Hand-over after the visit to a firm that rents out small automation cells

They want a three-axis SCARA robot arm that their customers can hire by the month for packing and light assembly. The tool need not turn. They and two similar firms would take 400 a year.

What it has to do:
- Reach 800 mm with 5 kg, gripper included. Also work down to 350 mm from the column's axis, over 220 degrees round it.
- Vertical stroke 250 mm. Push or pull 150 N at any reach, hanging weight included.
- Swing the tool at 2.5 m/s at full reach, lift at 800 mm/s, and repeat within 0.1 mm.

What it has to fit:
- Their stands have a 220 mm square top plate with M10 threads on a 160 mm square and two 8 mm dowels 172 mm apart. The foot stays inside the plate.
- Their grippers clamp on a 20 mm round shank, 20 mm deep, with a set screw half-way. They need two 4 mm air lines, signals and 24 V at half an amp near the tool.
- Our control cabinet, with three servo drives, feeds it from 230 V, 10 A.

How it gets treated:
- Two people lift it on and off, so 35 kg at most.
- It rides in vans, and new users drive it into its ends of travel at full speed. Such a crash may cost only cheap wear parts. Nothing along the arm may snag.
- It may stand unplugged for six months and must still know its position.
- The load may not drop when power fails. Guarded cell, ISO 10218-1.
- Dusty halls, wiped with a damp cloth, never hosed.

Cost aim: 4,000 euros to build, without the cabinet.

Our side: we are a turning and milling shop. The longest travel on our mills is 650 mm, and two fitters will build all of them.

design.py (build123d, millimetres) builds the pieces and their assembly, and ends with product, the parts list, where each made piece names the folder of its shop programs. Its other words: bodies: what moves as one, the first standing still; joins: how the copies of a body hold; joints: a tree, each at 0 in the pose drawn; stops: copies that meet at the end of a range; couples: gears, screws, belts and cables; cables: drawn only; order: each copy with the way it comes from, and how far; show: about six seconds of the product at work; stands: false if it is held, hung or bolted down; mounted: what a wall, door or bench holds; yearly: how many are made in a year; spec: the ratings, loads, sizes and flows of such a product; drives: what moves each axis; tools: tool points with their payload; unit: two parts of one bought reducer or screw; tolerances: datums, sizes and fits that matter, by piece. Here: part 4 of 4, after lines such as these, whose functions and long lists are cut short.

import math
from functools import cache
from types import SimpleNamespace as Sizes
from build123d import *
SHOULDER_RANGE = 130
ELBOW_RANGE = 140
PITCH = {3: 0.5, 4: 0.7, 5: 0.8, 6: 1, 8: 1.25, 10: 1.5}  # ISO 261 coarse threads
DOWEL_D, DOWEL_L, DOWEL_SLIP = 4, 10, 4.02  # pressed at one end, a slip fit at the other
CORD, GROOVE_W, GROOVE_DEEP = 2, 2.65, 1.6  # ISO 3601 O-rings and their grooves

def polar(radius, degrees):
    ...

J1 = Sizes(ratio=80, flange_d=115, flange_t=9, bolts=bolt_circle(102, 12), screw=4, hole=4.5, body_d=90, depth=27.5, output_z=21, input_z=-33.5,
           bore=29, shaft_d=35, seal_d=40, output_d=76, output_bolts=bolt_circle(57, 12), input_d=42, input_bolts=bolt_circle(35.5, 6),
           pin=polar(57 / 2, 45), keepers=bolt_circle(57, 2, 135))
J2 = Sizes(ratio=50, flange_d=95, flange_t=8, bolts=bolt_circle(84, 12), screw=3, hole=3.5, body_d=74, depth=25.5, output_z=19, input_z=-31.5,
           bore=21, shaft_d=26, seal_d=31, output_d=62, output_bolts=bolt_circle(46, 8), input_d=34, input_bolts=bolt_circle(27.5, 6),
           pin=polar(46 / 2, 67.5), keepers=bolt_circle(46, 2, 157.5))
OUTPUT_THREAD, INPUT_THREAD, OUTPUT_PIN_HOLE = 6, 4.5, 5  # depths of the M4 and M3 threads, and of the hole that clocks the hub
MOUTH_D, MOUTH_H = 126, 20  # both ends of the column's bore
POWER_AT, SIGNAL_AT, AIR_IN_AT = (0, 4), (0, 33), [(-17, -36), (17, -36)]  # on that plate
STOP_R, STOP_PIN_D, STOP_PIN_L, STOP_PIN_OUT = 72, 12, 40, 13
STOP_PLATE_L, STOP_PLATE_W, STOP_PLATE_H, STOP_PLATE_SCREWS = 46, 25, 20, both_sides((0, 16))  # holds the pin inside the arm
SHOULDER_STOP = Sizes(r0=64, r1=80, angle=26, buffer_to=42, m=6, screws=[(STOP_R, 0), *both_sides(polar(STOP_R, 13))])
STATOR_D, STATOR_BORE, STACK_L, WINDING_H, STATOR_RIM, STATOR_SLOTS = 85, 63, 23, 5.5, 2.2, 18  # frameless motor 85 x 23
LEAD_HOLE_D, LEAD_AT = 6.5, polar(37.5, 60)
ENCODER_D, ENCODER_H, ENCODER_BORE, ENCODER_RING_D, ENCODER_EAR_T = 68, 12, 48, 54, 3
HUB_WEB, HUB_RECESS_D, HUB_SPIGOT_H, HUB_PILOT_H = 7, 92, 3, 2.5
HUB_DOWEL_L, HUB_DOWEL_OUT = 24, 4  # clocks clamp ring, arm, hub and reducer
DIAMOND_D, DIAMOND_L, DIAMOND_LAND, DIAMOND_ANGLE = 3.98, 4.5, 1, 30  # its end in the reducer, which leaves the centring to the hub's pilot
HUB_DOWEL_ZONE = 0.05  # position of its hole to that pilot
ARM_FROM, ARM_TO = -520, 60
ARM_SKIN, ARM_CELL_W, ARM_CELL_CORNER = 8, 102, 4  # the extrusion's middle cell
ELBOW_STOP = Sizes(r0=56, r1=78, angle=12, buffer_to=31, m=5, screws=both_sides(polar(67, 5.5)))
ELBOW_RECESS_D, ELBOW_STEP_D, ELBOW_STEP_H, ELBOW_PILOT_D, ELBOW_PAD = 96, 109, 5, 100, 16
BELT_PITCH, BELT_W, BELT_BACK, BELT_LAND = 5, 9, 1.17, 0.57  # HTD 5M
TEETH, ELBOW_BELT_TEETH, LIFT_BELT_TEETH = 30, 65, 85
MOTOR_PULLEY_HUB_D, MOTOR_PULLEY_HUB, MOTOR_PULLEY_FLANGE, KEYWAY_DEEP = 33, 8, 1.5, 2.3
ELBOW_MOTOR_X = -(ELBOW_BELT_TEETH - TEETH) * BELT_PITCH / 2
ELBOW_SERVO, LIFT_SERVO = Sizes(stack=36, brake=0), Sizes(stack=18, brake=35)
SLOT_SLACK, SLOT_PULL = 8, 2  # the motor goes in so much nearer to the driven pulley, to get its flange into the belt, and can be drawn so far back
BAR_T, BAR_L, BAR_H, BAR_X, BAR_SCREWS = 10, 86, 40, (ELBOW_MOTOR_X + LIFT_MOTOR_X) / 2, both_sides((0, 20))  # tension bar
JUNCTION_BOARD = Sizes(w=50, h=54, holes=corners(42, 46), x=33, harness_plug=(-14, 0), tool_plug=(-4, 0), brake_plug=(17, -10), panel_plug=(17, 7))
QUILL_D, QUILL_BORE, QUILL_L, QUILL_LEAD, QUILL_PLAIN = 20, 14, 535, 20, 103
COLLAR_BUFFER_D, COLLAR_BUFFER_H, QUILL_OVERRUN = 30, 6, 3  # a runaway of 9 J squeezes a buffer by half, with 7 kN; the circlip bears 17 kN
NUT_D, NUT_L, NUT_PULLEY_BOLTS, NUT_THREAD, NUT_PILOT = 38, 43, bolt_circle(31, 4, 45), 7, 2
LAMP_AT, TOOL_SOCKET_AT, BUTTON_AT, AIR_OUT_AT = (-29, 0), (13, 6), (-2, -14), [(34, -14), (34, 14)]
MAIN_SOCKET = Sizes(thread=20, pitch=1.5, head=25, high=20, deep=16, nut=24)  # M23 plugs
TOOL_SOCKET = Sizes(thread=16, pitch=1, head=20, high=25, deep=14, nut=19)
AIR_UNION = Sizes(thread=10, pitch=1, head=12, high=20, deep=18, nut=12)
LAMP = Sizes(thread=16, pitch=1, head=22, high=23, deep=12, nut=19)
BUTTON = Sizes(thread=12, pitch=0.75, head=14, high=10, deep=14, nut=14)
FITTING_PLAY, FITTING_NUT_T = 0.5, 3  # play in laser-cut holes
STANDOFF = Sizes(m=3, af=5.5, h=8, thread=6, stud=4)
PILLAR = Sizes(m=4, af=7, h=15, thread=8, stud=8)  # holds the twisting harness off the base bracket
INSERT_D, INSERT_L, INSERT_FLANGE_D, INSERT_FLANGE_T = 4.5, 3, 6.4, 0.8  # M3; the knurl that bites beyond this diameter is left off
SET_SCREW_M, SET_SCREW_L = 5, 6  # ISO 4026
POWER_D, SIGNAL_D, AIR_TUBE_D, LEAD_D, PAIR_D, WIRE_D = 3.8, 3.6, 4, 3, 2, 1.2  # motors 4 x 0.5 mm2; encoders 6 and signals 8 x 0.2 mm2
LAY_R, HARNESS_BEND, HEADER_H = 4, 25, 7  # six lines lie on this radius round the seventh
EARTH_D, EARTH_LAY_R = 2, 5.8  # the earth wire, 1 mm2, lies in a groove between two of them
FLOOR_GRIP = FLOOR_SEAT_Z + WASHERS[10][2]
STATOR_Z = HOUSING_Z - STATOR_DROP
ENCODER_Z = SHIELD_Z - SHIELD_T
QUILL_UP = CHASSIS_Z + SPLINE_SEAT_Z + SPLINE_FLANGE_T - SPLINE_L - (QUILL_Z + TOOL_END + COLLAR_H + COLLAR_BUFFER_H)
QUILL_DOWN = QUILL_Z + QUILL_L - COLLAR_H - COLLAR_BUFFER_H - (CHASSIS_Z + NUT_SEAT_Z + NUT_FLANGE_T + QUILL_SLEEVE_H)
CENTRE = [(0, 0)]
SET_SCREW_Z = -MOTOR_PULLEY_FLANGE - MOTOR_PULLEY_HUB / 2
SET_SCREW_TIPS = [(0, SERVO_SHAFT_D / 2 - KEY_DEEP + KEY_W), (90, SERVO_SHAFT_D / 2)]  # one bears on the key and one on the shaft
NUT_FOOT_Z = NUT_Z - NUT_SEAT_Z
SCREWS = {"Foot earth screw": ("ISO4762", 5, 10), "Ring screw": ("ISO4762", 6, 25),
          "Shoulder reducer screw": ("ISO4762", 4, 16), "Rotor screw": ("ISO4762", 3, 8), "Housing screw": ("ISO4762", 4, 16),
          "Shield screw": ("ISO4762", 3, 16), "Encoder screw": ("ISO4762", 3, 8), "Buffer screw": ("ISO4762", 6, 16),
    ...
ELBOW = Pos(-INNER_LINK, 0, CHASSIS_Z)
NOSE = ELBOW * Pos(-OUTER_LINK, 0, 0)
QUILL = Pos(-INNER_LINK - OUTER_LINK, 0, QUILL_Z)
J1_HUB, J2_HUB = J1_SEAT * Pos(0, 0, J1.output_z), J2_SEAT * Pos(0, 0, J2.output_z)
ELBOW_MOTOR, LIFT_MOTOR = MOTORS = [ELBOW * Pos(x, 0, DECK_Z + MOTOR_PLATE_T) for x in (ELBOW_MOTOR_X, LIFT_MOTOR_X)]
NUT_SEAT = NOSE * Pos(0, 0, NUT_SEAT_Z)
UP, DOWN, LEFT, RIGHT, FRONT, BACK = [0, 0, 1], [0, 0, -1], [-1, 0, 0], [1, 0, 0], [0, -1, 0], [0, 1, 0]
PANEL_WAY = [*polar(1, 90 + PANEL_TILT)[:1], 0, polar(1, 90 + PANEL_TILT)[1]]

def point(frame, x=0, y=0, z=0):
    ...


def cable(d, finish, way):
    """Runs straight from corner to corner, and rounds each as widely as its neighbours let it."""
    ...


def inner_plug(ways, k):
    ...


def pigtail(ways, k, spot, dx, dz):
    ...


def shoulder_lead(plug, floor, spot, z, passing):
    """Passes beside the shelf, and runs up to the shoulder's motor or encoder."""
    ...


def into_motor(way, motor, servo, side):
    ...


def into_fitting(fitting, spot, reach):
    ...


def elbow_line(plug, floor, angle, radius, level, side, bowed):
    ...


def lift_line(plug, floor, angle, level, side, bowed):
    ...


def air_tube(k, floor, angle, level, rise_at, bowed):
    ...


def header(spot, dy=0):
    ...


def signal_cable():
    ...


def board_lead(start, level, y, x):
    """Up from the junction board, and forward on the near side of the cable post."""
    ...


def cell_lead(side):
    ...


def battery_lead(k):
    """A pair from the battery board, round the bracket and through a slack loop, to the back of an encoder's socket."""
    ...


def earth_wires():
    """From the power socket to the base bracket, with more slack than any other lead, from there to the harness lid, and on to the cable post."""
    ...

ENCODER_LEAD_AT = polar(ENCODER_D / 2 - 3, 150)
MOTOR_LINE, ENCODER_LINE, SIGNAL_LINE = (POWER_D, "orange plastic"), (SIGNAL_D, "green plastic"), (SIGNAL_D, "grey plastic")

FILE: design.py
CABLES = [
    *[cable(*MOTOR_LINE, pigtail(4, k, POWER_AT, dx, dz)) for k, (dx, dz) in enumerate(((5, -2), (1, 4), (-5, -2)))],
    *[cable(*ENCODER_LINE, pigtail(6, k, SIGNAL_AT, dx, dz)) for k, (dx, dz) in enumerate(((-5, 3), (-3, -4), (3, -4)))],
    cable(*SIGNAL_LINE, pigtail(8, 0, SIGNAL_AT, 5, 3)),
    cable(*MOTOR_LINE, shoulder_lead(inner_plug(4, 0), 12, LEAD_AT, STATOR_Z - STACK_L - WINDING_H, (36, 44))),
    cable(*ENCODER_LINE, shoulder_lead(inner_plug(6, 0), 36, ENCODER_LEAD_AT, ENCODER_Z - ENCODER_H, (-40, 16))),
    cable(*MOTOR_LINE, elbow_line(inner_plug(4, 1), 18, 0, 0, 106, -1, bowed=-1)),
    cable(*ENCODER_LINE, elbow_line(inner_plug(6, 1), 30, 150, LAY_R, 116, 1, bowed=-1)),
    cable(*MOTOR_LINE, lift_line(inner_plug(4, 2), 24, 270, 100, 1, bowed=-1)),
    cable(*ENCODER_LINE, lift_line(inner_plug(6, 2), 12, 90, 111, -1, bowed=0)),
    cable(*SIGNAL_LINE, signal_cable()),
    cable(AIR_TUBE_D, "blue plastic", air_tube(0, 30, 330, 88, (-16, 26), bowed=1)),
    cable(AIR_TUBE_D, "blue plastic", air_tube(1, 30, 210, 100, (-22, 44), bowed=-1)),
    cable(LEAD_D, "black rubber", into_motor(board_lead(header(JUNCTION_BOARD.brake_plug), 100, -36, BAR_X + BAR_T), LIFT_MOTOR, LIFT_SERVO, 0)),
    cable(*SIGNAL_LINE, board_lead(header(JUNCTION_BOARD.tool_plug), 170, -16, ELBOW_MOTOR_X) + into_fitting(TOOL_SOCKET, TOOL_SOCKET_AT, 18)),
    cable(LEAD_D, "black rubber", board_lead(header(JUNCTION_BOARD.panel_plug, 2), 178, -22, ELBOW_MOTOR_X) + into_fitting(LAMP, LAMP_AT, 12)),
    cable(LEAD_D, "black rubber", board_lead(header(JUNCTION_BOARD.panel_plug, -2), 174, -26, ELBOW_MOTOR_X) + into_fitting(BUTTON, BUTTON_AT, 12)),
    cable(WIRE_D, "red plastic", cell_lead(-1)),
    cable(WIRE_D, "black plastic", cell_lead(1)),
    *[cable(PAIR_D, "black plastic", battery_lead(k)) for k in range(3)],
    *[cable(EARTH_D, "#9bb821 plastic", way) for way in earth_wires()],
]


# ================================================================ the product
def made(name, material, finish):
    return {name: {"folder": name.lower().replace(" ", "_"), "material": material, "finish": finish}}


def unit(bought, *parts):
    """The pieces of one bought unit: name, material, finish, grams and threads."""
    return {name: {"bought": bought, "material": material, "finish": finish, "grams": grams, **({"threads": threads[0]} if threads else {})}
            for name, material, finish, grams, *threads in parts}


def threads(m, spots, z0, z1, male=False, pitch=None):
    return [{"male": male, "d": m, "pitch": pitch or PITCH[m], "from": [x, y, z0], "to": [x, y, z1]} for x, y in spots]


def reducer(joint, size, bought, grams):
    return unit(bought, (f"{joint} reducer housing", "alloy steel", "grey steel", grams[0]),
                (f"{joint} reducer output", "bearing steel", "bright steel", grams[1], threads(4, size.output_bolts, size.output_z, size.output_z - OUTPUT_THREAD)),
                (f"{joint} wave generator", "alloy steel", "bright steel", grams[2], threads(3, size.input_bolts, size.input_z, size.input_z + INPUT_THREAD)))


def servo_parts(axis, stator, windings, rear, rotor):
    return [(f"{axis} motor flange", "aluminium", "aluminium", 110), (f"{axis} stator", "laminated silicon steel", "black paint", stator),
            (f"{axis} windings", "copper", "copper", windings), (f"{axis} motor rear", "aluminium", "aluminium", rear),
            (f"{axis} motor bearings", "bearing steel", "ground steel", 66), (f"{axis} rotor", "steel with neodymium magnets", "bright steel", rotor),
            (f"{axis} encoder", "FR4 and glass", "green plastic", 30), (f"{axis} motor cap", "PA6", "black plastic", 35)]


def standoff_threads(size):
    return threads(size.m, CENTRE, 0, -size.stud, True) + threads(size.m, CENTRE, size.h, size.h - size.thread)


def inner_connector(name, ways):
    kind = f"3 mm pitch, two rows, {ways} ways, keyed and latched, 600 V 5 A"
    return {**unit(f"cable plug, {kind}", (f"{name} plug", "PA6", "black plastic", ways / 5)),
            **unit(f"snap-in panel socket, {kind}", (f"{name} socket", "PA6", "black plastic", ways / 4))}


def fitting(name, size, bought, material, finish, grams):
    return unit(bought, (name, material, finish, grams, threads(size.thread, CENTRE, 0, -size.deep, True, size.pitch)))


def lock_nut(name, size, grams):
    return unit(f"panel nut M{size.thread} x {size.pitch}, {size.nut} across flats", (name, "brass", "nickel", grams, threads(size.thread, CENTRE, 0, FITTING_NUT_T, pitch=size.pitch)))


def hub_tolerances(size):
    pilot, dowel = [0, 0, -HUB_PILOT_H / 2], [*size.pin, HUB_WEB / 2]
    return {"general": "ISO 2768-mK", "datums": [[size.output_d / 2 - 2, 0, 0], pilot],
            "features": [{"at": pilot, "d": size.output_d, "size": "H7"}, {"at": dowel, "size": "H7", "position": HUB_DOWEL_ZONE}]}


def each(name, last, first=1):
    return [f"{name}-{k}" for k in range(first, last + 1)]


def one(*names):
    return [f"{name}-1" for name in names]


def put(copies, way=None, travel=40):
    return {"put": copies, "from": way, "travel": travel} if way else {"put": copies}


def fit(name, way, travel, *steps):
    """Build a group aside, and bring it in."""
    return [{"group": name, "steps": list(steps)}, put([f"@{name}"], way, travel)]


WHITE, ARM_WHITE, PLASTIC = "#e8e6e1 paint", "#e6e1da paint", "#eae9e5 plastic"
ALUMINIUM, STEEL_SHEET, STAINLESS = "aluminium 6061-T6", "mild steel S235", "stainless steel 304"
ELBOW_SERVO_PARTS = servo_parts("Elbow", 600, 105, 75, 270)
LIFT_SERVO_PARTS = servo_parts("Lift", 330, 105, 150, 240) + [("Lift brake", "steel and copper", "zinc steel", 330), ("Lift brake disc", "friction lining", "brown plastic", 12)]
BELOW_PANEL = [-v for v in PANEL_WAY]
SHELF_SOCKET_COPIES, SHELF_PLUG_COPIES = [each(f"Motor {half}", 3) + each(f"Encoder {half}", 3) + one(f"Junction {half}") for half in ("socket", "plug")]


def earth_steps(last, first, way, travel):
    return [put(each(name, last, first), way, travel) for name in ("Earth lug", "Earth washer", "Earth screw")]


def clip_steps(k, way, travel):
    return [put([f"Harness clip-{k}"], way, travel), put([f"Clip screw-{k}"], way, travel)]


def stop_steps(joint, screws):
    return [*fit(f"{joint.lower()} stop", UP, 20, put(one(f"{joint} stop")), put([f"{joint} buffer-1"], BACK), put([f"{joint} buffer-2"], FRONT)), put(screws, UP)]


def hub_steps(k, joint, outside, inside):
    return [*fit(f"{joint.lower()} hub", outside, 30, put(one(f"{joint} hub")), put([f"Hub dowel-{k}"], inside), put(one(f"{joint} sleeve"), inside, 160)),
            put(one(f"{joint} clamp ring"), inside, 80), put(each("Keeper screw", 2 * k, 2 * k - 1), inside, 80)]


def motor_steps(k, parts, slack_way):
    """The motor comes down nearer to the driven pulley, with its own pulley inside the slack belt, and is then drawn back."""
    return [{"group": f"motor {k}", "steps": [
                put([f"Motor plate-{k}"]), put(one(*[part[0] for part in parts]), UP, 60), put(each("Motor screw", 4 * k, 4 * k - 3), UP, 130),
                put([f"Pulley spacer-{k}"], DOWN), put([f"Key-{k}"], BACK), put([f"Motor pulley-{k}"], DOWN),
                put([f"Set screw-{2 * k - 1}"], BACK), put([f"Set screw-{2 * k}"], LEFT)]},
            {"put": [f"@motor {k}"], "path": [[SLOT_SLACK * v for v in slack_way], [0, 0, 150]]},
            put(each("Motor plate washer", 3 * k, 3 * k - 2), UP, 130), put(each("Motor plate screw", 3 * k, 3 * k - 2), UP, 130),
            put([f"Tension screw-{k}"], slack_way, 20)]


product = {
    "name": "Three-axis SCARA robot, 800 mm reach",
    "yearly": 400,
    "pieces": {
        **made("Pedestal", "aluminium A356", WHITE), **made("Base cover", STEEL_SHEET, "zinc steel"), **made("Base bracket", STEEL_SHEET, "zinc steel"),
        **made("Hatch", STAINLESS, "#a5a5a3 steel"), **made("Socket plate", STAINLESS, "#a5a5a3 steel"), **made("Plug shelf", STAINLESS, "#a5a5a3 steel"),
        **made("Hatch gasket", "rubber NBR", "black rubber"), **made("Socket plate gasket", "rubber NBR", "black rubber"),
        **made("Battery board", "FR4", "green"), **made("Junction board", "FR4", "green"),
        **made("Shoulder ring", "steel C45", "chrome"), **made("Shoulder stop", "steel C45", "zinc steel"), **made("Shoulder buffer", "rubber PU", "#f2f0e8 rubber"),
        **made("Motor housing", ALUMINIUM, "aluminium"), **made("End shield", ALUMINIUM, "aluminium"), **made("Rotor shaft", "steel C45", "blackened steel"),
        **made("Shoulder hub", "steel C45", "chrome"), **made("Elbow hub", "steel C45", "chrome"), **made("Elbow ring", "steel C45", "chrome"),
        **made("Shoulder sleeve", "acetal (POM)", "white plastic"), **made("Elbow sleeve", "acetal (POM)", "white plastic"),
        **made("Inner arm", "aluminium 6063-T6", ARM_WHITE), **made("End cap", "ABS V0", PLASTIC), **made("Harness lid", ALUMINIUM, ARM_WHITE),
        **made("Stop plate", "steel C45", "blackened steel"), **made("Shoulder clamp ring", STEEL_SHEET, "zinc steel"), **made("Elbow clamp ring", STEEL_SHEET, "zinc steel"),
        **made("Shoulder cap", ALUMINIUM, ARM_WHITE), **made("Elbow cap", ALUMINIUM, ARM_WHITE),
        **made("Elbow stop", "steel C45", "blackened steel"), **made("Elbow buffer", "rubber PU", "black rubber"),
        **made("Chassis", "aluminium A356", WHITE), **made("Cover", "ABS V0", PLASTIC), **made("Belly cover", "ABS V0", PLASTIC),
        **made("Elbow pulley", ALUMINIUM, "aluminium"), **made("Nut pulley", ALUMINIUM, "aluminium"),
        **made("Motor plate", STEEL_SHEET, "zinc steel"), **made("Tension bar", ALUMINIUM, "aluminium"), **made("Cable post", STEEL_SHEET, "zinc steel"),
        **made("Nut bracket", ALUMINIUM, "aluminium"), **made("Quill sleeve", ALUMINIUM, WHITE), **made("User panel", "aluminium 5052-H32", WHITE), **made("Panel guard", "ABS V0", PLASTIC),
        **made("Collar", "stainless steel 303", "stainless steel"), **made("Collar buffer", "rubber PU", "grey rubber"),
        **reducer("Shoulder", J1, "hollow strain wave reducer with raised, pinned output, size 25, 80 to 1, 63 N m, bore 29, crossed roller bearing for 258 N m of tilt", (1428, 420, 200)),
        **reducer("Elbow", J2, "hollow strain wave reducer with raised, pinned output, size 20, 50 to 1, 25 N m, bore 21, crossed roller bearing for 187 N m of tilt", (938, 276, 120)),
        **unit("frameless torque motor 85 x 23, bore 51, 2.4 N m, 230 V 750 W winding, 3000 rpm", ("Shoulder stator", "laminated silicon steel", "steel", 291),
               ("Shoulder windings", "copper, potted", "copper", 170), ("Shoulder rotor", "steel ring with neodymium magnets", "nickel", 191)),
        **unit("thin section bearing 50 x 65 x 7, radial, two shields, greased for life, clearance C3, 6.1 kN", ("Tail bearing outer ring", "bearing steel", "ground steel", 24),
               ("Tail bearing inner ring", "bearing steel", "ground steel", 21), ("Tail bearing balls", "steel balls in a brass cage", "brass", 7)),
        **unit("hollow multi-turn absolute encoder, 17 bit, 5 V, bore 48", ("Shoulder encoder", "aluminium and FR4", "black paint", 35), ("Shoulder encoder ring", "steel", "steel", 50)),
        **unit("AC servo motor 230 V 400 W, 1.27 N m, 3000 rpm, 60 flange, 17 bit multi-turn encoder", *ELBOW_SERVO_PARTS),
        **unit("AC servo motor 230 V 200 W, 0.64 N m, 3000 rpm, 60 flange, 17 bit multi-turn encoder, 24 V 7 W brake", *LIFT_SERVO_PARTS),
        **unit("ball screw spline 20 x 20, hollow, 535 long, ends machined, with rotary screw nut and spline nut", ("Quill", "bearing steel", "bright steel", 600),
               ("Screw nut", "bearing steel", "bright steel", 260, threads(4, NUT_PULLEY_BOLTS, NUT_FOOT_Z, NUT_FOOT_Z + NUT_THREAD)),
               ("Screw nut ring", "bearing steel", "grey steel", 185), ("Screw nut bearing balls", "steel balls in a brass cage", "brass", 22), ("Spline nut", "bearing steel", "grey steel", 280)),
        **unit("timing pulley HTD 5M, 30 teeth, 9 mm belt, bore 14, keyway",
               ("Motor pulley", "aluminium 6061", "aluminium", 70, [{"male": False, "d": SET_SCREW_M, "pitch": PITCH[SET_SCREW_M], "from": [*polar(r, a), SET_SCREW_Z],
                                                                     "to": [*polar(MOTOR_PULLEY_HUB_D / 2, a), SET_SCREW_Z]} for a, r in SET_SCREW_TIPS])),
        **{f"{axis} belt": {"bought": f"timing belt round-tooth 5 mm, 9 wide, endless, {teeth * BELT_PITCH} long, {teeth} teeth", "material": "rubber", "finish": "black rubber",
                            "grams": round(teeth * 0.15)} for axis, teeth in (("Elbow", ELBOW_BELT_TEETH), ("Lift", LIFT_BELT_TEETH))},
        **unit("motor shaft key 5 x 5 x 20, round ends", ("Key", "steel C45", "steel", 4)),
        **unit("nylon P-clip 12 mm, 12 wide, M4, black", ("Harness clip", "PA6", "black plastic", 1.4)),
        **unit("nylon P-clip 14.5 mm, 12 wide, M4, black", ("Cell clip", "PA6", "black plastic", 1.5)),
        **unit("lithium thionyl chloride primary cell ER14250, 3.6 V, 1.2 Ah, with leads and plug", ("Backup cell", "steel can in a sleeve", "#5a3d8a plastic", 10)),
        **unit("crimp ring terminal M4, 0.5-1.5 mm2", ("Earth lug", "copper, tinned", "tin", 0.8)),
        **unit("serrated lock washer for M4, 4.3 x 8 x 0.5", ("Earth washer", "spring steel", "zinc steel", 0.1)),
        **unit("hardened dowel pin 12 m6 x 40, steel, ISO 8734", ("Stop pin", "hardened steel, 60 HRC", "ground steel", 35.5)),
        **unit(f"straight diamond locating pin, shank {DOWEL_D} m6, {HUB_DOWEL_L} long, diamond {DIAMOND_D} x {DIAMOND_L}", ("Hub dowel", "hardened steel, 60 HRC", "ground steel", 2.2)),
        **unit("hardened spacer ring 8.4 x 13 x 4", ("Stop washer", "hardened steel", "blackened steel", 2.4)),
        **unit("support ring 14 x 20 x 2, steel, DIN 988", ("Pulley spacer", "spring steel", "steel", 2.5)),
        **unit("shaft circlip DIN 471 20 x 1.2, groove 19 x 1.3", ("Circlip", "spring steel", "blackened spring steel", 1.3)),
        **inner_connector("Motor", 4), **inner_connector("Encoder", 6), **inner_connector("Junction", 8),
        **unit("flanged and knurled brass insert M3, pressed into plastics from behind", ("Panel insert", "brass", "brass", 0.4, threads(3, CENTRE, -INSERT_FLANGE_T, INSERT_L))),
        **unit("brass board pillar M3, 8 high, with a 4 mm stud", ("Standoff", "brass", "brass", 1.8, standoff_threads(STANDOFF))),
        **unit("brass pillar M4, 15 high, with an 8 mm stud", ("Clip pillar", "brass", "brass", 5.4, standoff_threads(PILLAR))),
        **fitting("Power socket", MAIN_SOCKET, "circular connector M23, 9 pins and earth, panel, 300 V 10 A", "zinc", "nickel", 55),
        **fitting("Signal socket", MAIN_SOCKET, "circular connector M23, 26 pins, panel, 60 V 2 A", "zinc", "nickel", 55),
        **fitting("Tool socket", TOOL_SOCKET, "circular connector M16, 8 pins, panel, 30 V 2 A", "zinc", "nickel", 30),
        **fitting("Air union", AIR_UNION, "push-in bulkhead union for 4 mm tube, M10 x 1, 10 bar", "PBT and brass", "#3a3a3c plastic", 9),
        **fitting("Lamp", LAMP, "signal lamp 16 mm, amber LED, 24 V 0.4 W", "PC", "#e59a2b plastic", 10),
        **fitting("Brake button", BUTTON, "panel push button 12 mm, momentary, normally open, 24 V 2 A", "brass", "#4a4a4c paint", 8),
        **lock_nut("Socket nut", MAIN_SOCKET, 4.5), **lock_nut("Union nut", AIR_UNION, 1.2), **lock_nut("Fitting nut", LAMP, 2.8), **lock_nut("Button nut", BUTTON, 1.4),
        # Black screws are of class 12.9. Medium thread locker locks and seals them all, but for the earth screws, and those through ABS, which have a nylon patch.
        **{name: {"bought": f"{standard} M{m}x{length}", "finish": "stainless steel" if standard != "ISO4762" or "cap" in name or name == "Cover screw" else "blackened steel"}
           for name, (standard, m, length) in SCREWS.items()},
        **unit("socket head cap screw M10, drawn only as far as the table that it screws into",
               ("Floor bolt", "stainless steel", "stainless steel", 23, threads(10, CENTRE, 0, -FLOOR_GRIP, True))),
        **{name: {"bought": bought} for name, bought in {
            **dict.fromkeys(("Set screw", "Stop pin screw"), f"ISO4026 M{SET_SCREW_M}x{SET_SCREW_L}"), "Foot earth washer": "ISO7089 M5", "Floor washer": "ISO7089 M10",
            "Motor plate washer": "ISO7089 M4", "Dowel": f"ISO2338 {DOWEL_D}x{DOWEL_L}", "Bracket dowel": f"ISO2338 {DOWEL_D}x{DOWEL_L}",
            "Pedestal O-ring": f"ORING {MOUTH_D - 2 * CORD}x{CORD}", "Shoulder O-ring": f"ORING {J1.body_d}x{CORD}",
            "Chassis O-ring": f"ORING {ELBOW_PILOT_D - 2 * CORD}x{CORD}", "Elbow O-ring": f"ORING {J2.body_d}x{CORD}"}.items()},
    },
    # Each hub's pilot centres it on the reducer, and its diamond pin clocks it.
    "tolerances": {"Shoulder hub": hub_tolerances(J1), "Elbow hub": hub_tolerances(J2)},
    "bodies": {
        "base": one("Pedestal"),
        "shoulder rotor": one("Shoulder wave generator", "Rotor shaft", "Shoulder rotor", "Tail bearing inner ring", "Shoulder encoder ring") + each("Rotor screw", 6),
        "inner arm": [*one("Shoulder reducer output", "Shoulder hub", "Shoulder sleeve", "Inner arm", "Stop pin", "Harness lid", "Shoulder cap", "Elbow cap", "Elbow stop",
                           "Stop plate", "Stop pin screw", "Shoulder clamp ring", "Elbow clamp ring", "Elbow hub", "Elbow sleeve", "Elbow reducer output"),
                      *each("Earth lug", 4, 3), *each("Earth washer", 4, 3), *each("Earth screw", 4, 3), *each("Stop plate screw", 2),
                      *each("Hub dowel", 2), *each("Keeper screw", 4), *each("Elbow buffer", 2), *each("Shoulder hub screw", 12), *each("Elbow hub screw", 8),
                      *each("Lid screw", 4), "Harness clip-2", "Clip screw-2", *each("End cap", 2), *each("End cap screw", 8),
                      *each("Shoulder cap screw", 4), *each("Elbow cap screw", 4), *each("Stop block screw", 2)],
        "outer arm": [*one("Chassis", "Elbow ring", "Elbow reducer housing", "Chassis O-ring", "Elbow O-ring", "Stop washer", "Stop screw", "Elbow belt", "Lift belt",
                           "Tension bar", "Cable post", "Junction board", "Spline nut", "Nut bracket", "Screw nut ring", "Screw nut bearing balls", "Quill sleeve", "Cover", "Belly cover", "User panel",
                           "Panel guard", "Lamp", "Tool socket", "Brake button", "Button nut"),
                      *one(*[name for name, *_ in ELBOW_SERVO_PARTS + LIFT_SERVO_PARTS if not name.endswith(("rotor", "disc"))]),
                      "Dowel-2", "Harness clip-3", "Clip screw-3", "Earth lug-5", "Earth washer-5", "Earth screw-5",
                      *each("Elbow reducer screw", 12), *each("Elbow ring screw", 8), *each("Motor plate", 2),
                      *each("Motor plate washer", 6), *each("Motor plate screw", 6), *each("Tension screw", 2), *each("Tension bar screw", 2), *each("Motor screw", 8),
                      *each("Post screw", 2), *each("Standoff", 8, 5), *each("Junction board screw", 4), *each("Spline nut screw", 4), *each("Bracket dowel", 2),
                      *each("Nut bracket screw", 4), *each("Nut ring screw", 6), *each("Cover screw", 4), *each("Belly screw", 6), *each("Panel screw", 4),
                      *each("Panel insert", 4), *each("Air union", 4, 3), *each("Union nut", 4, 3), *each("Fitting nut", 2)],
        "elbow input": one("Elbow wave generator", "Elbow pulley") + each("Elbow pulley screw", 6),
        "elbow rotor": one("Elbow rotor", "Key", "Pulley spacer", "Motor pulley") + each("Set screw", 2),
        "quill": one("Quill") + each("Collar", 2) + each("Collar screw", 2) + each("Collar buffer", 2) + each("Circlip", 2),
        "screw nut": one("Screw nut", "Nut pulley") + each("Nut pulley screw", 4),
        "lift rotor": one("Lift rotor", "Lift brake disc") + ["Key-2", "Pulley spacer-2", "Motor pulley-2"] + each("Set screw", 4, 3),
    },
    "joins": [["Dowel-1", "Pedestal-1", "press"], ["Hub dowel-1", "Shoulder hub-1", "press"], ["Hub dowel-2", "Elbow hub-1", "press"], ["Dowel-2", "Chassis-1", "press"],
              *[[name, "Chassis-1", "press"] for name in each("Bracket dowel", 2)], ["Stop pin-1", "Stop plate-1", "press"],
              *[[f"{joint} buffer-{k}", f"{joint} stop-1", "glue"] for joint in ("Shoulder", "Elbow") for k in (1, 2)],
              *[[socket, "Plug shelf-1", "snap"] for socket in SHELF_SOCKET_COPIES], *[[plug, socket, "snap"] for plug, socket in zip(SHELF_PLUG_COPIES, SHELF_SOCKET_COPIES)],
              *[[name, "Quill-1", "snap"] for name in each("Circlip", 2)], *[[name, "Cover-1", "press"] for name in each("Panel insert", 4)],
              ["Shoulder stator-1", "Motor housing-1", "glue"], ["Shoulder rotor-1", "Rotor shaft-1", "glue"], ["Shoulder encoder ring-1", "Rotor shaft-1", "glue"],
              ["Tail bearing inner ring-1", "Rotor shaft-1", "press"], ["Cell clip-1", "Backup cell-1", "clamp"],
              *[[f"Collar-{k}", "Quill-1", "clamp"] for k in (1, 2)], *[[f"Collar buffer-{k}", f"Collar-{k}", "glue"] for k in (1, 2)]],
    "joints": [
        {"name": "shoulder", "type": "hinge", "on": "base", "moves": "inner arm", "at": point(J1_HUB), "axis": UP, "range": [-SHOULDER_RANGE, SHOULDER_RANGE]},
        {"name": "elbow", "type": "hinge", "on": "inner arm", "moves": "outer arm", "at": point(J2_HUB), "axis": UP, "range": [-ELBOW_RANGE, ELBOW_RANGE]},
        {"name": "quill", "type": "slide", "on": "outer arm", "moves": "quill", "at": point(NOSE), "axis": UP, "range": [QUILL_OVERRUN - QUILL_DOWN, QUILL_UP - QUILL_OVERRUN]},
        {"name": "shoulder rotor", "type": "hinge", "on": "base", "moves": "shoulder rotor", "at": [0, 0, STATOR_Z], "axis": UP},
        {"name": "elbow input", "type": "hinge", "on": "outer arm", "moves": "elbow input", "at": point(ELBOW), "axis": UP},
        {"name": "elbow rotor", "type": "hinge", "on": "outer arm", "moves": "elbow rotor", "at": point(ELBOW_MOTOR), "axis": UP},
        {"name": "screw nut", "type": "hinge", "on": "outer arm", "moves": "screw nut", "at": point(NUT_SEAT), "axis": UP},
        {"name": "lift rotor", "type": "hinge", "on": "outer arm", "moves": "lift rotor", "at": point(LIFT_MOTOR), "axis": UP}],
    # The ranges are the controller's, 3 degrees or 3 mm inside the buffers; it slows each axis as it nears an end.
    # The hinges are zeroed by a gauge key in their home slots, and the quill by a gauge block between its lower collar and the spline nut.
    "stops": [{"joint": "quill", "at": QUILL_UP, "between": ["Collar buffer-1", "Spline nut-1"]},
              {"joint": "quill", "at": -QUILL_DOWN, "between": ["Collar buffer-2", "Quill sleeve-1"]}],
    "couples": [{"follows": "shoulder rotor", "drive": "shoulder", "ratio": -J1.ratio, "between": one("Shoulder wave generator", "Shoulder reducer output"), "unit": True},
                {"follows": "elbow input", "drive": "elbow", "ratio": J2.ratio, "between": one("Elbow wave generator", "Elbow reducer output"), "unit": True},
                {"follows": "elbow rotor", "drive": "elbow input", "between": one("Motor pulley", "Elbow pulley"), "belt": "Elbow belt-1"},
                {"follows": "screw nut", "drive": "quill", "ratio": -360 / QUILL_LEAD, "between": one("Screw nut", "Quill"), "unit": True},
                {"follows": "lift rotor", "drive": "screw nut", "between": ["Motor pulley-2", "Nut pulley-1"], "belt": "Lift belt-1"}],
    # Speeds are each axis's own highest; the controller plans joint moves within these torques.
    # The quill's peak only speeds it up, which tilts the shoulder's bearing with 250 N m. Against the work its drive is held to the rated 180 N, which makes 229 N m.
    "drives": [{"joint": "shoulder", "by": one("Shoulder stator", "Shoulder rotor"), "rated": 63, "peak": 137, "speed": 225},
               {"joint": "elbow", "by": one("Elbow stator", "Elbow rotor"), "rated": 25, "peak": 56, "speed": 360},
               {"joint": "quill", "by": one("Lift stator", "Lift rotor"), "rated": 180, "peak": 540, "speed": 1000, "brake": True}],
    "tools": [{"on": "Quill-1", "at": point(QUILL), "payload_kg": 5}],
    # Rails, all from the control cabinet (230 V single phase, 2 kVA, behind a 10 A breaker and a type B residual current device), which is left out:
    #   three servo drives, 230 V three phase, through the power socket and the motor plugs; cores and contacts bear 5 A, and each cable has an earth core
    #     shoulder motor, 0.75 N m/A: drive 1, limited to 1.5 A and 3.2 A peak, the reducer's 63 and 137 N m at 70 %; orange cable through the end shield
    #     elbow motor, 0.45 N m/A: drive 2, limited to 1.6 A and 3.5 A peak, the reducer's 25 and 56 N m at 70 %; orange cable through both joints
    #     lift motor 1.6 A, 4.8 A peak: drive 3, orange cable through both joints
    #   5 V 0.3 A, fused, and a data pair from each drive to its encoder: through the signal socket, the encoder plugs and three green cables
    #   24 V 2 A, fused, through the signal socket, the junction plug and the grey cable to the junction board, which feeds
    #     the lift brake, 0.3 A: from drive 3's brake output, or from the release button, each through a diode; a 24 V Zener clamp lets it close in 20 ms
    #     the amber lamp, 17 mA: from the controller's "drives on" output
    #     the tool socket, 0.75 A behind a resettable fuse, with two inputs and two outputs
    #   3.6 V 0.1 mA from the backup cell, through a diode and a resistor on the battery board, by three black pairs to the battery pins of the encoder sockets
    # The stop button and guard switches are on the cabinet: the drives brake, two channels then cut all three, and the brake closes.
    # Without power, relays short the motors' windings and so brake them. The robot works behind a guard, and has no fan.
    # Green and yellow wires earth the base, the inner arm and the outer arm in turn from the power socket, and the foot has a screw for an outside bond.
    "cables": CABLES,
    # The shoulder motor's contacts snap into their plug once its cable has passed the end shield.
    "order": [
        put(one("Pedestal")), put(one("Dowel"), UP), put(one("Foot earth washer"), LEFT), put(one("Foot earth screw"), LEFT),
        *fit("shoulder drive", UP, 130,
             put(one("Shoulder ring")), put(one("Shoulder O-ring"), UP), put(one("Pedestal O-ring"), DOWN),
             put(one("Shoulder reducer housing", "Shoulder reducer output", "Shoulder wave generator"), UP, 60), put(each("Shoulder reducer screw", 12), UP),
             *fit("rotor", DOWN, 20, put(one("Rotor shaft")), put(one("Shoulder rotor"), DOWN, 70)), put(each("Rotor screw", 6), DOWN, 90),
             *fit("stator", DOWN, 90, put(one("Motor housing")), put(one("Shoulder stator", "Shoulder windings"), DOWN, 50)), put(each("Housing screw", 6), DOWN, 90),
             put(one("Tail bearing outer ring", "Tail bearing inner ring", "Tail bearing balls"), DOWN), put(one("End shield"), DOWN),
             put(each("Shield screw", 6), DOWN), put(one("Shoulder encoder", "Shoulder encoder ring"), DOWN), put(each("Encoder screw", 3), DOWN)),
        put(each("Ring screw", 8), UP), *stop_steps("Shoulder", each("Buffer screw", len(SHOULDER_STOP.screws))),
        *fit("base bracket", DOWN, 170,
             put(one("Base cover")), put(one("Base bracket"), UP), put(each("Bracket screw", 2), UP, 170), put(one("Clip pillar"), BACK),
             put(each("Standoff", 4), FRONT), put(one("Battery board"), FRONT), put(each("Battery board screw", 4), FRONT),
             *fit("cell", FRONT, 60, put(one("Backup cell")), put(one("Cell clip"), UP)), put(["Clip screw-4"], FRONT, 60)),
        put(each("Base cover screw", 4), DOWN), put(each("Floor washer", 4), UP, 300), put(each("Floor bolt", 4), UP, 300),
        *fit("inner arm", UP, 170,
             put(one("Inner arm")), {"group": "stop", "steps": [put(one("Stop plate")), put(one("Stop pin"), DOWN), put(one("Stop pin screw"), RIGHT)]},
             {"put": ["@stop"], "path": [[0, 0, STOP_PIN_OUT + ARM_SKIN + 2], [ARM_TO + STOP_R + STOP_PLATE_W, 0, 0]]}, put(each("Stop plate screw", 2), DOWN),
             *stop_steps("Elbow", each("Stop block screw", len(ELBOW_STOP.screws))), *hub_steps(1, "Shoulder", DOWN, UP), *hub_steps(2, "Elbow", UP, DOWN)),
        put(each("Shoulder hub screw", 12), UP, 80),
        *fit("outer arm", UP, 80,
             put(one("Chassis")), put(["Dowel-2"], DOWN), put(each("Bracket dowel", 2), UP),
             *fit("elbow reducer", DOWN, 40,
                  put(one("Elbow ring")), put(one("Elbow O-ring"), UP), put(one("Chassis O-ring"), UP),
                  put(one("Elbow reducer housing", "Elbow reducer output", "Elbow wave generator"), DOWN, 50), put(each("Elbow reducer screw", 12), DOWN),
                  put(one("Stop washer"), DOWN), put(one("Stop screw"), DOWN)),
             put(each("Elbow ring screw", 8), DOWN), put(one("Elbow pulley"), UP), put(each("Elbow pulley screw", 6), UP), put(one("Elbow belt"), UP),
             put(one("Spline nut"), UP, 100), put(each("Spline nut screw", 4), UP, 60),
             *fit("screw nut", UP, 50,
                  put(one("Nut bracket")), put(one("Screw nut ring", "Screw nut", "Screw nut bearing balls"), UP, 50), put(one("Quill sleeve"), UP), put(each("Nut ring screw", 6), UP, 90),
                  *fit("nut pulley", DOWN, 40, put(one("Nut pulley")), put(one("Lift belt"), UP)), put(each("Nut pulley screw", 4), DOWN)),
             put(each("Nut bracket screw", 4), UP, 110),
             # The quill comes from below with its grooved end first, and pushes out the tubes that have kept the balls in both nuts.
             # It turns the screw nut as it rises, and centres it before the nut ring's screws are tightened.
             put(one("Quill"), DOWN, 380), put(one("Tension bar"), UP), put(each("Tension bar screw", 2), UP, 60),
             *motor_steps(1, ELBOW_SERVO_PARTS, RIGHT), *motor_steps(2, LIFT_SERVO_PARTS, LEFT),
             *fit("cable post", UP, 100,
                  put(one("Cable post")), put(each("Standoff", 8, 5), UP, 100), put(one("Junction board"), UP, 100), put(each("Junction board screw", 4), UP, 100)),
             put(each("Post screw", 2), UP, 100)),
        put(each("Elbow hub screw", 8), DOWN, 80),
        # With both joints at mid travel, the finished lines are now threaded from the outer arm down to the base, widest plug first.
        # A bight of them hangs out of the lid's opening to be clipped; the socket plate is plugged up outside the pedestal.
        *fit("harness lid", DOWN, 40, put(one("Harness lid")), *clip_steps(2, UP, 40), *earth_steps(4, 3, UP, 40)), put(each("Lid screw", 4), DOWN),
        *clip_steps(3, RIGHT, 90), *earth_steps(5, 5, RIGHT, 90), *clip_steps(1, BACK, 120), *earth_steps(2, 1, BACK, 120), put(one("Socket plate gasket"), BACK),
        *fit("socket plate", BACK, 80,
             put(one("Socket plate")), put(one("Power socket", "Signal socket") + each("Air union", 2), BACK), put(each("Socket nut", 2), FRONT),
             put(one("Plug shelf"), FRONT), put(each("Union nut", 2), FRONT, 60), put(SHELF_SOCKET_COPIES, DOWN), put(SHELF_PLUG_COPIES, DOWN)),
        put(each("Socket plate screw", 4), BACK), put(one("Hatch gasket"), FRONT), put(one("Hatch"), FRONT), put(each("Hatch screw", 4), FRONT),
        put(one("Shoulder cap"), UP), put(each("Shoulder cap screw", 4), UP), put(one("Elbow cap"), DOWN), put(each("Elbow cap screw", 4), DOWN),
        put(["End cap-1"], RIGHT), put(each("End cap screw", 4), RIGHT), put(["End cap-2"], LEFT), put(each("End cap screw", 8, 5), LEFT),
        *fit("cover", UP, 280,
             put(one("Cover")), put(each("Panel insert", 4), BELOW_PANEL, 170),
             *fit("panel", PANEL_WAY, 40,
                  put(one("User panel")), put(one("Lamp", "Tool socket", "Brake button") + each("Air union", 4, 3), PANEL_WAY),
                  put(each("Fitting nut", 2) + one("Button nut") + each("Union nut", 4, 3), BELOW_PANEL)),
             put(one("Panel guard"), PANEL_WAY, 70), put(each("Panel screw", 4), PANEL_WAY, 70)),
        put(each("Cover screw", 4), UP, 170), put(one("Belly cover"), DOWN, 220), put(each("Belly screw", 6), DOWN),
        *[step for k, way in ((1, DOWN), (2, UP))
          for step in (*fit(f"collar {k}", way, 50, put([f"Collar-{k}"]), put([f"Collar buffer-{k}"], [-v for v in way])),
                       put([f"Circlip-{k}"], way, 50), put([f"Collar screw-{k}"], FRONT if k == 1 else BACK))]],
    "show": [{"move": {"shoulder": 45, "elbow": 70, "quill": 100}, "seconds": 1.2}, {"move": {"quill": -140}, "seconds": 0.6}, {"move": {"quill": 100}, "seconds": 0.6},
             {"move": {"shoulder": -60, "elbow": -85}, "seconds": 1.6}, {"move": {"quill": -140}, "seconds": 0.6}, {"move": {"quill": 100}, "seconds": 0.6},
             {"move": {"shoulder": 0, "elbow": 0, "quill": 0}, "seconds": 1.2}],
    "stands": False,
    "mounted": one("Pedestal") + each("Floor bolt", 4),
    "spec": {"grams": 28000, "volts": 230, "watts": 1350},
}
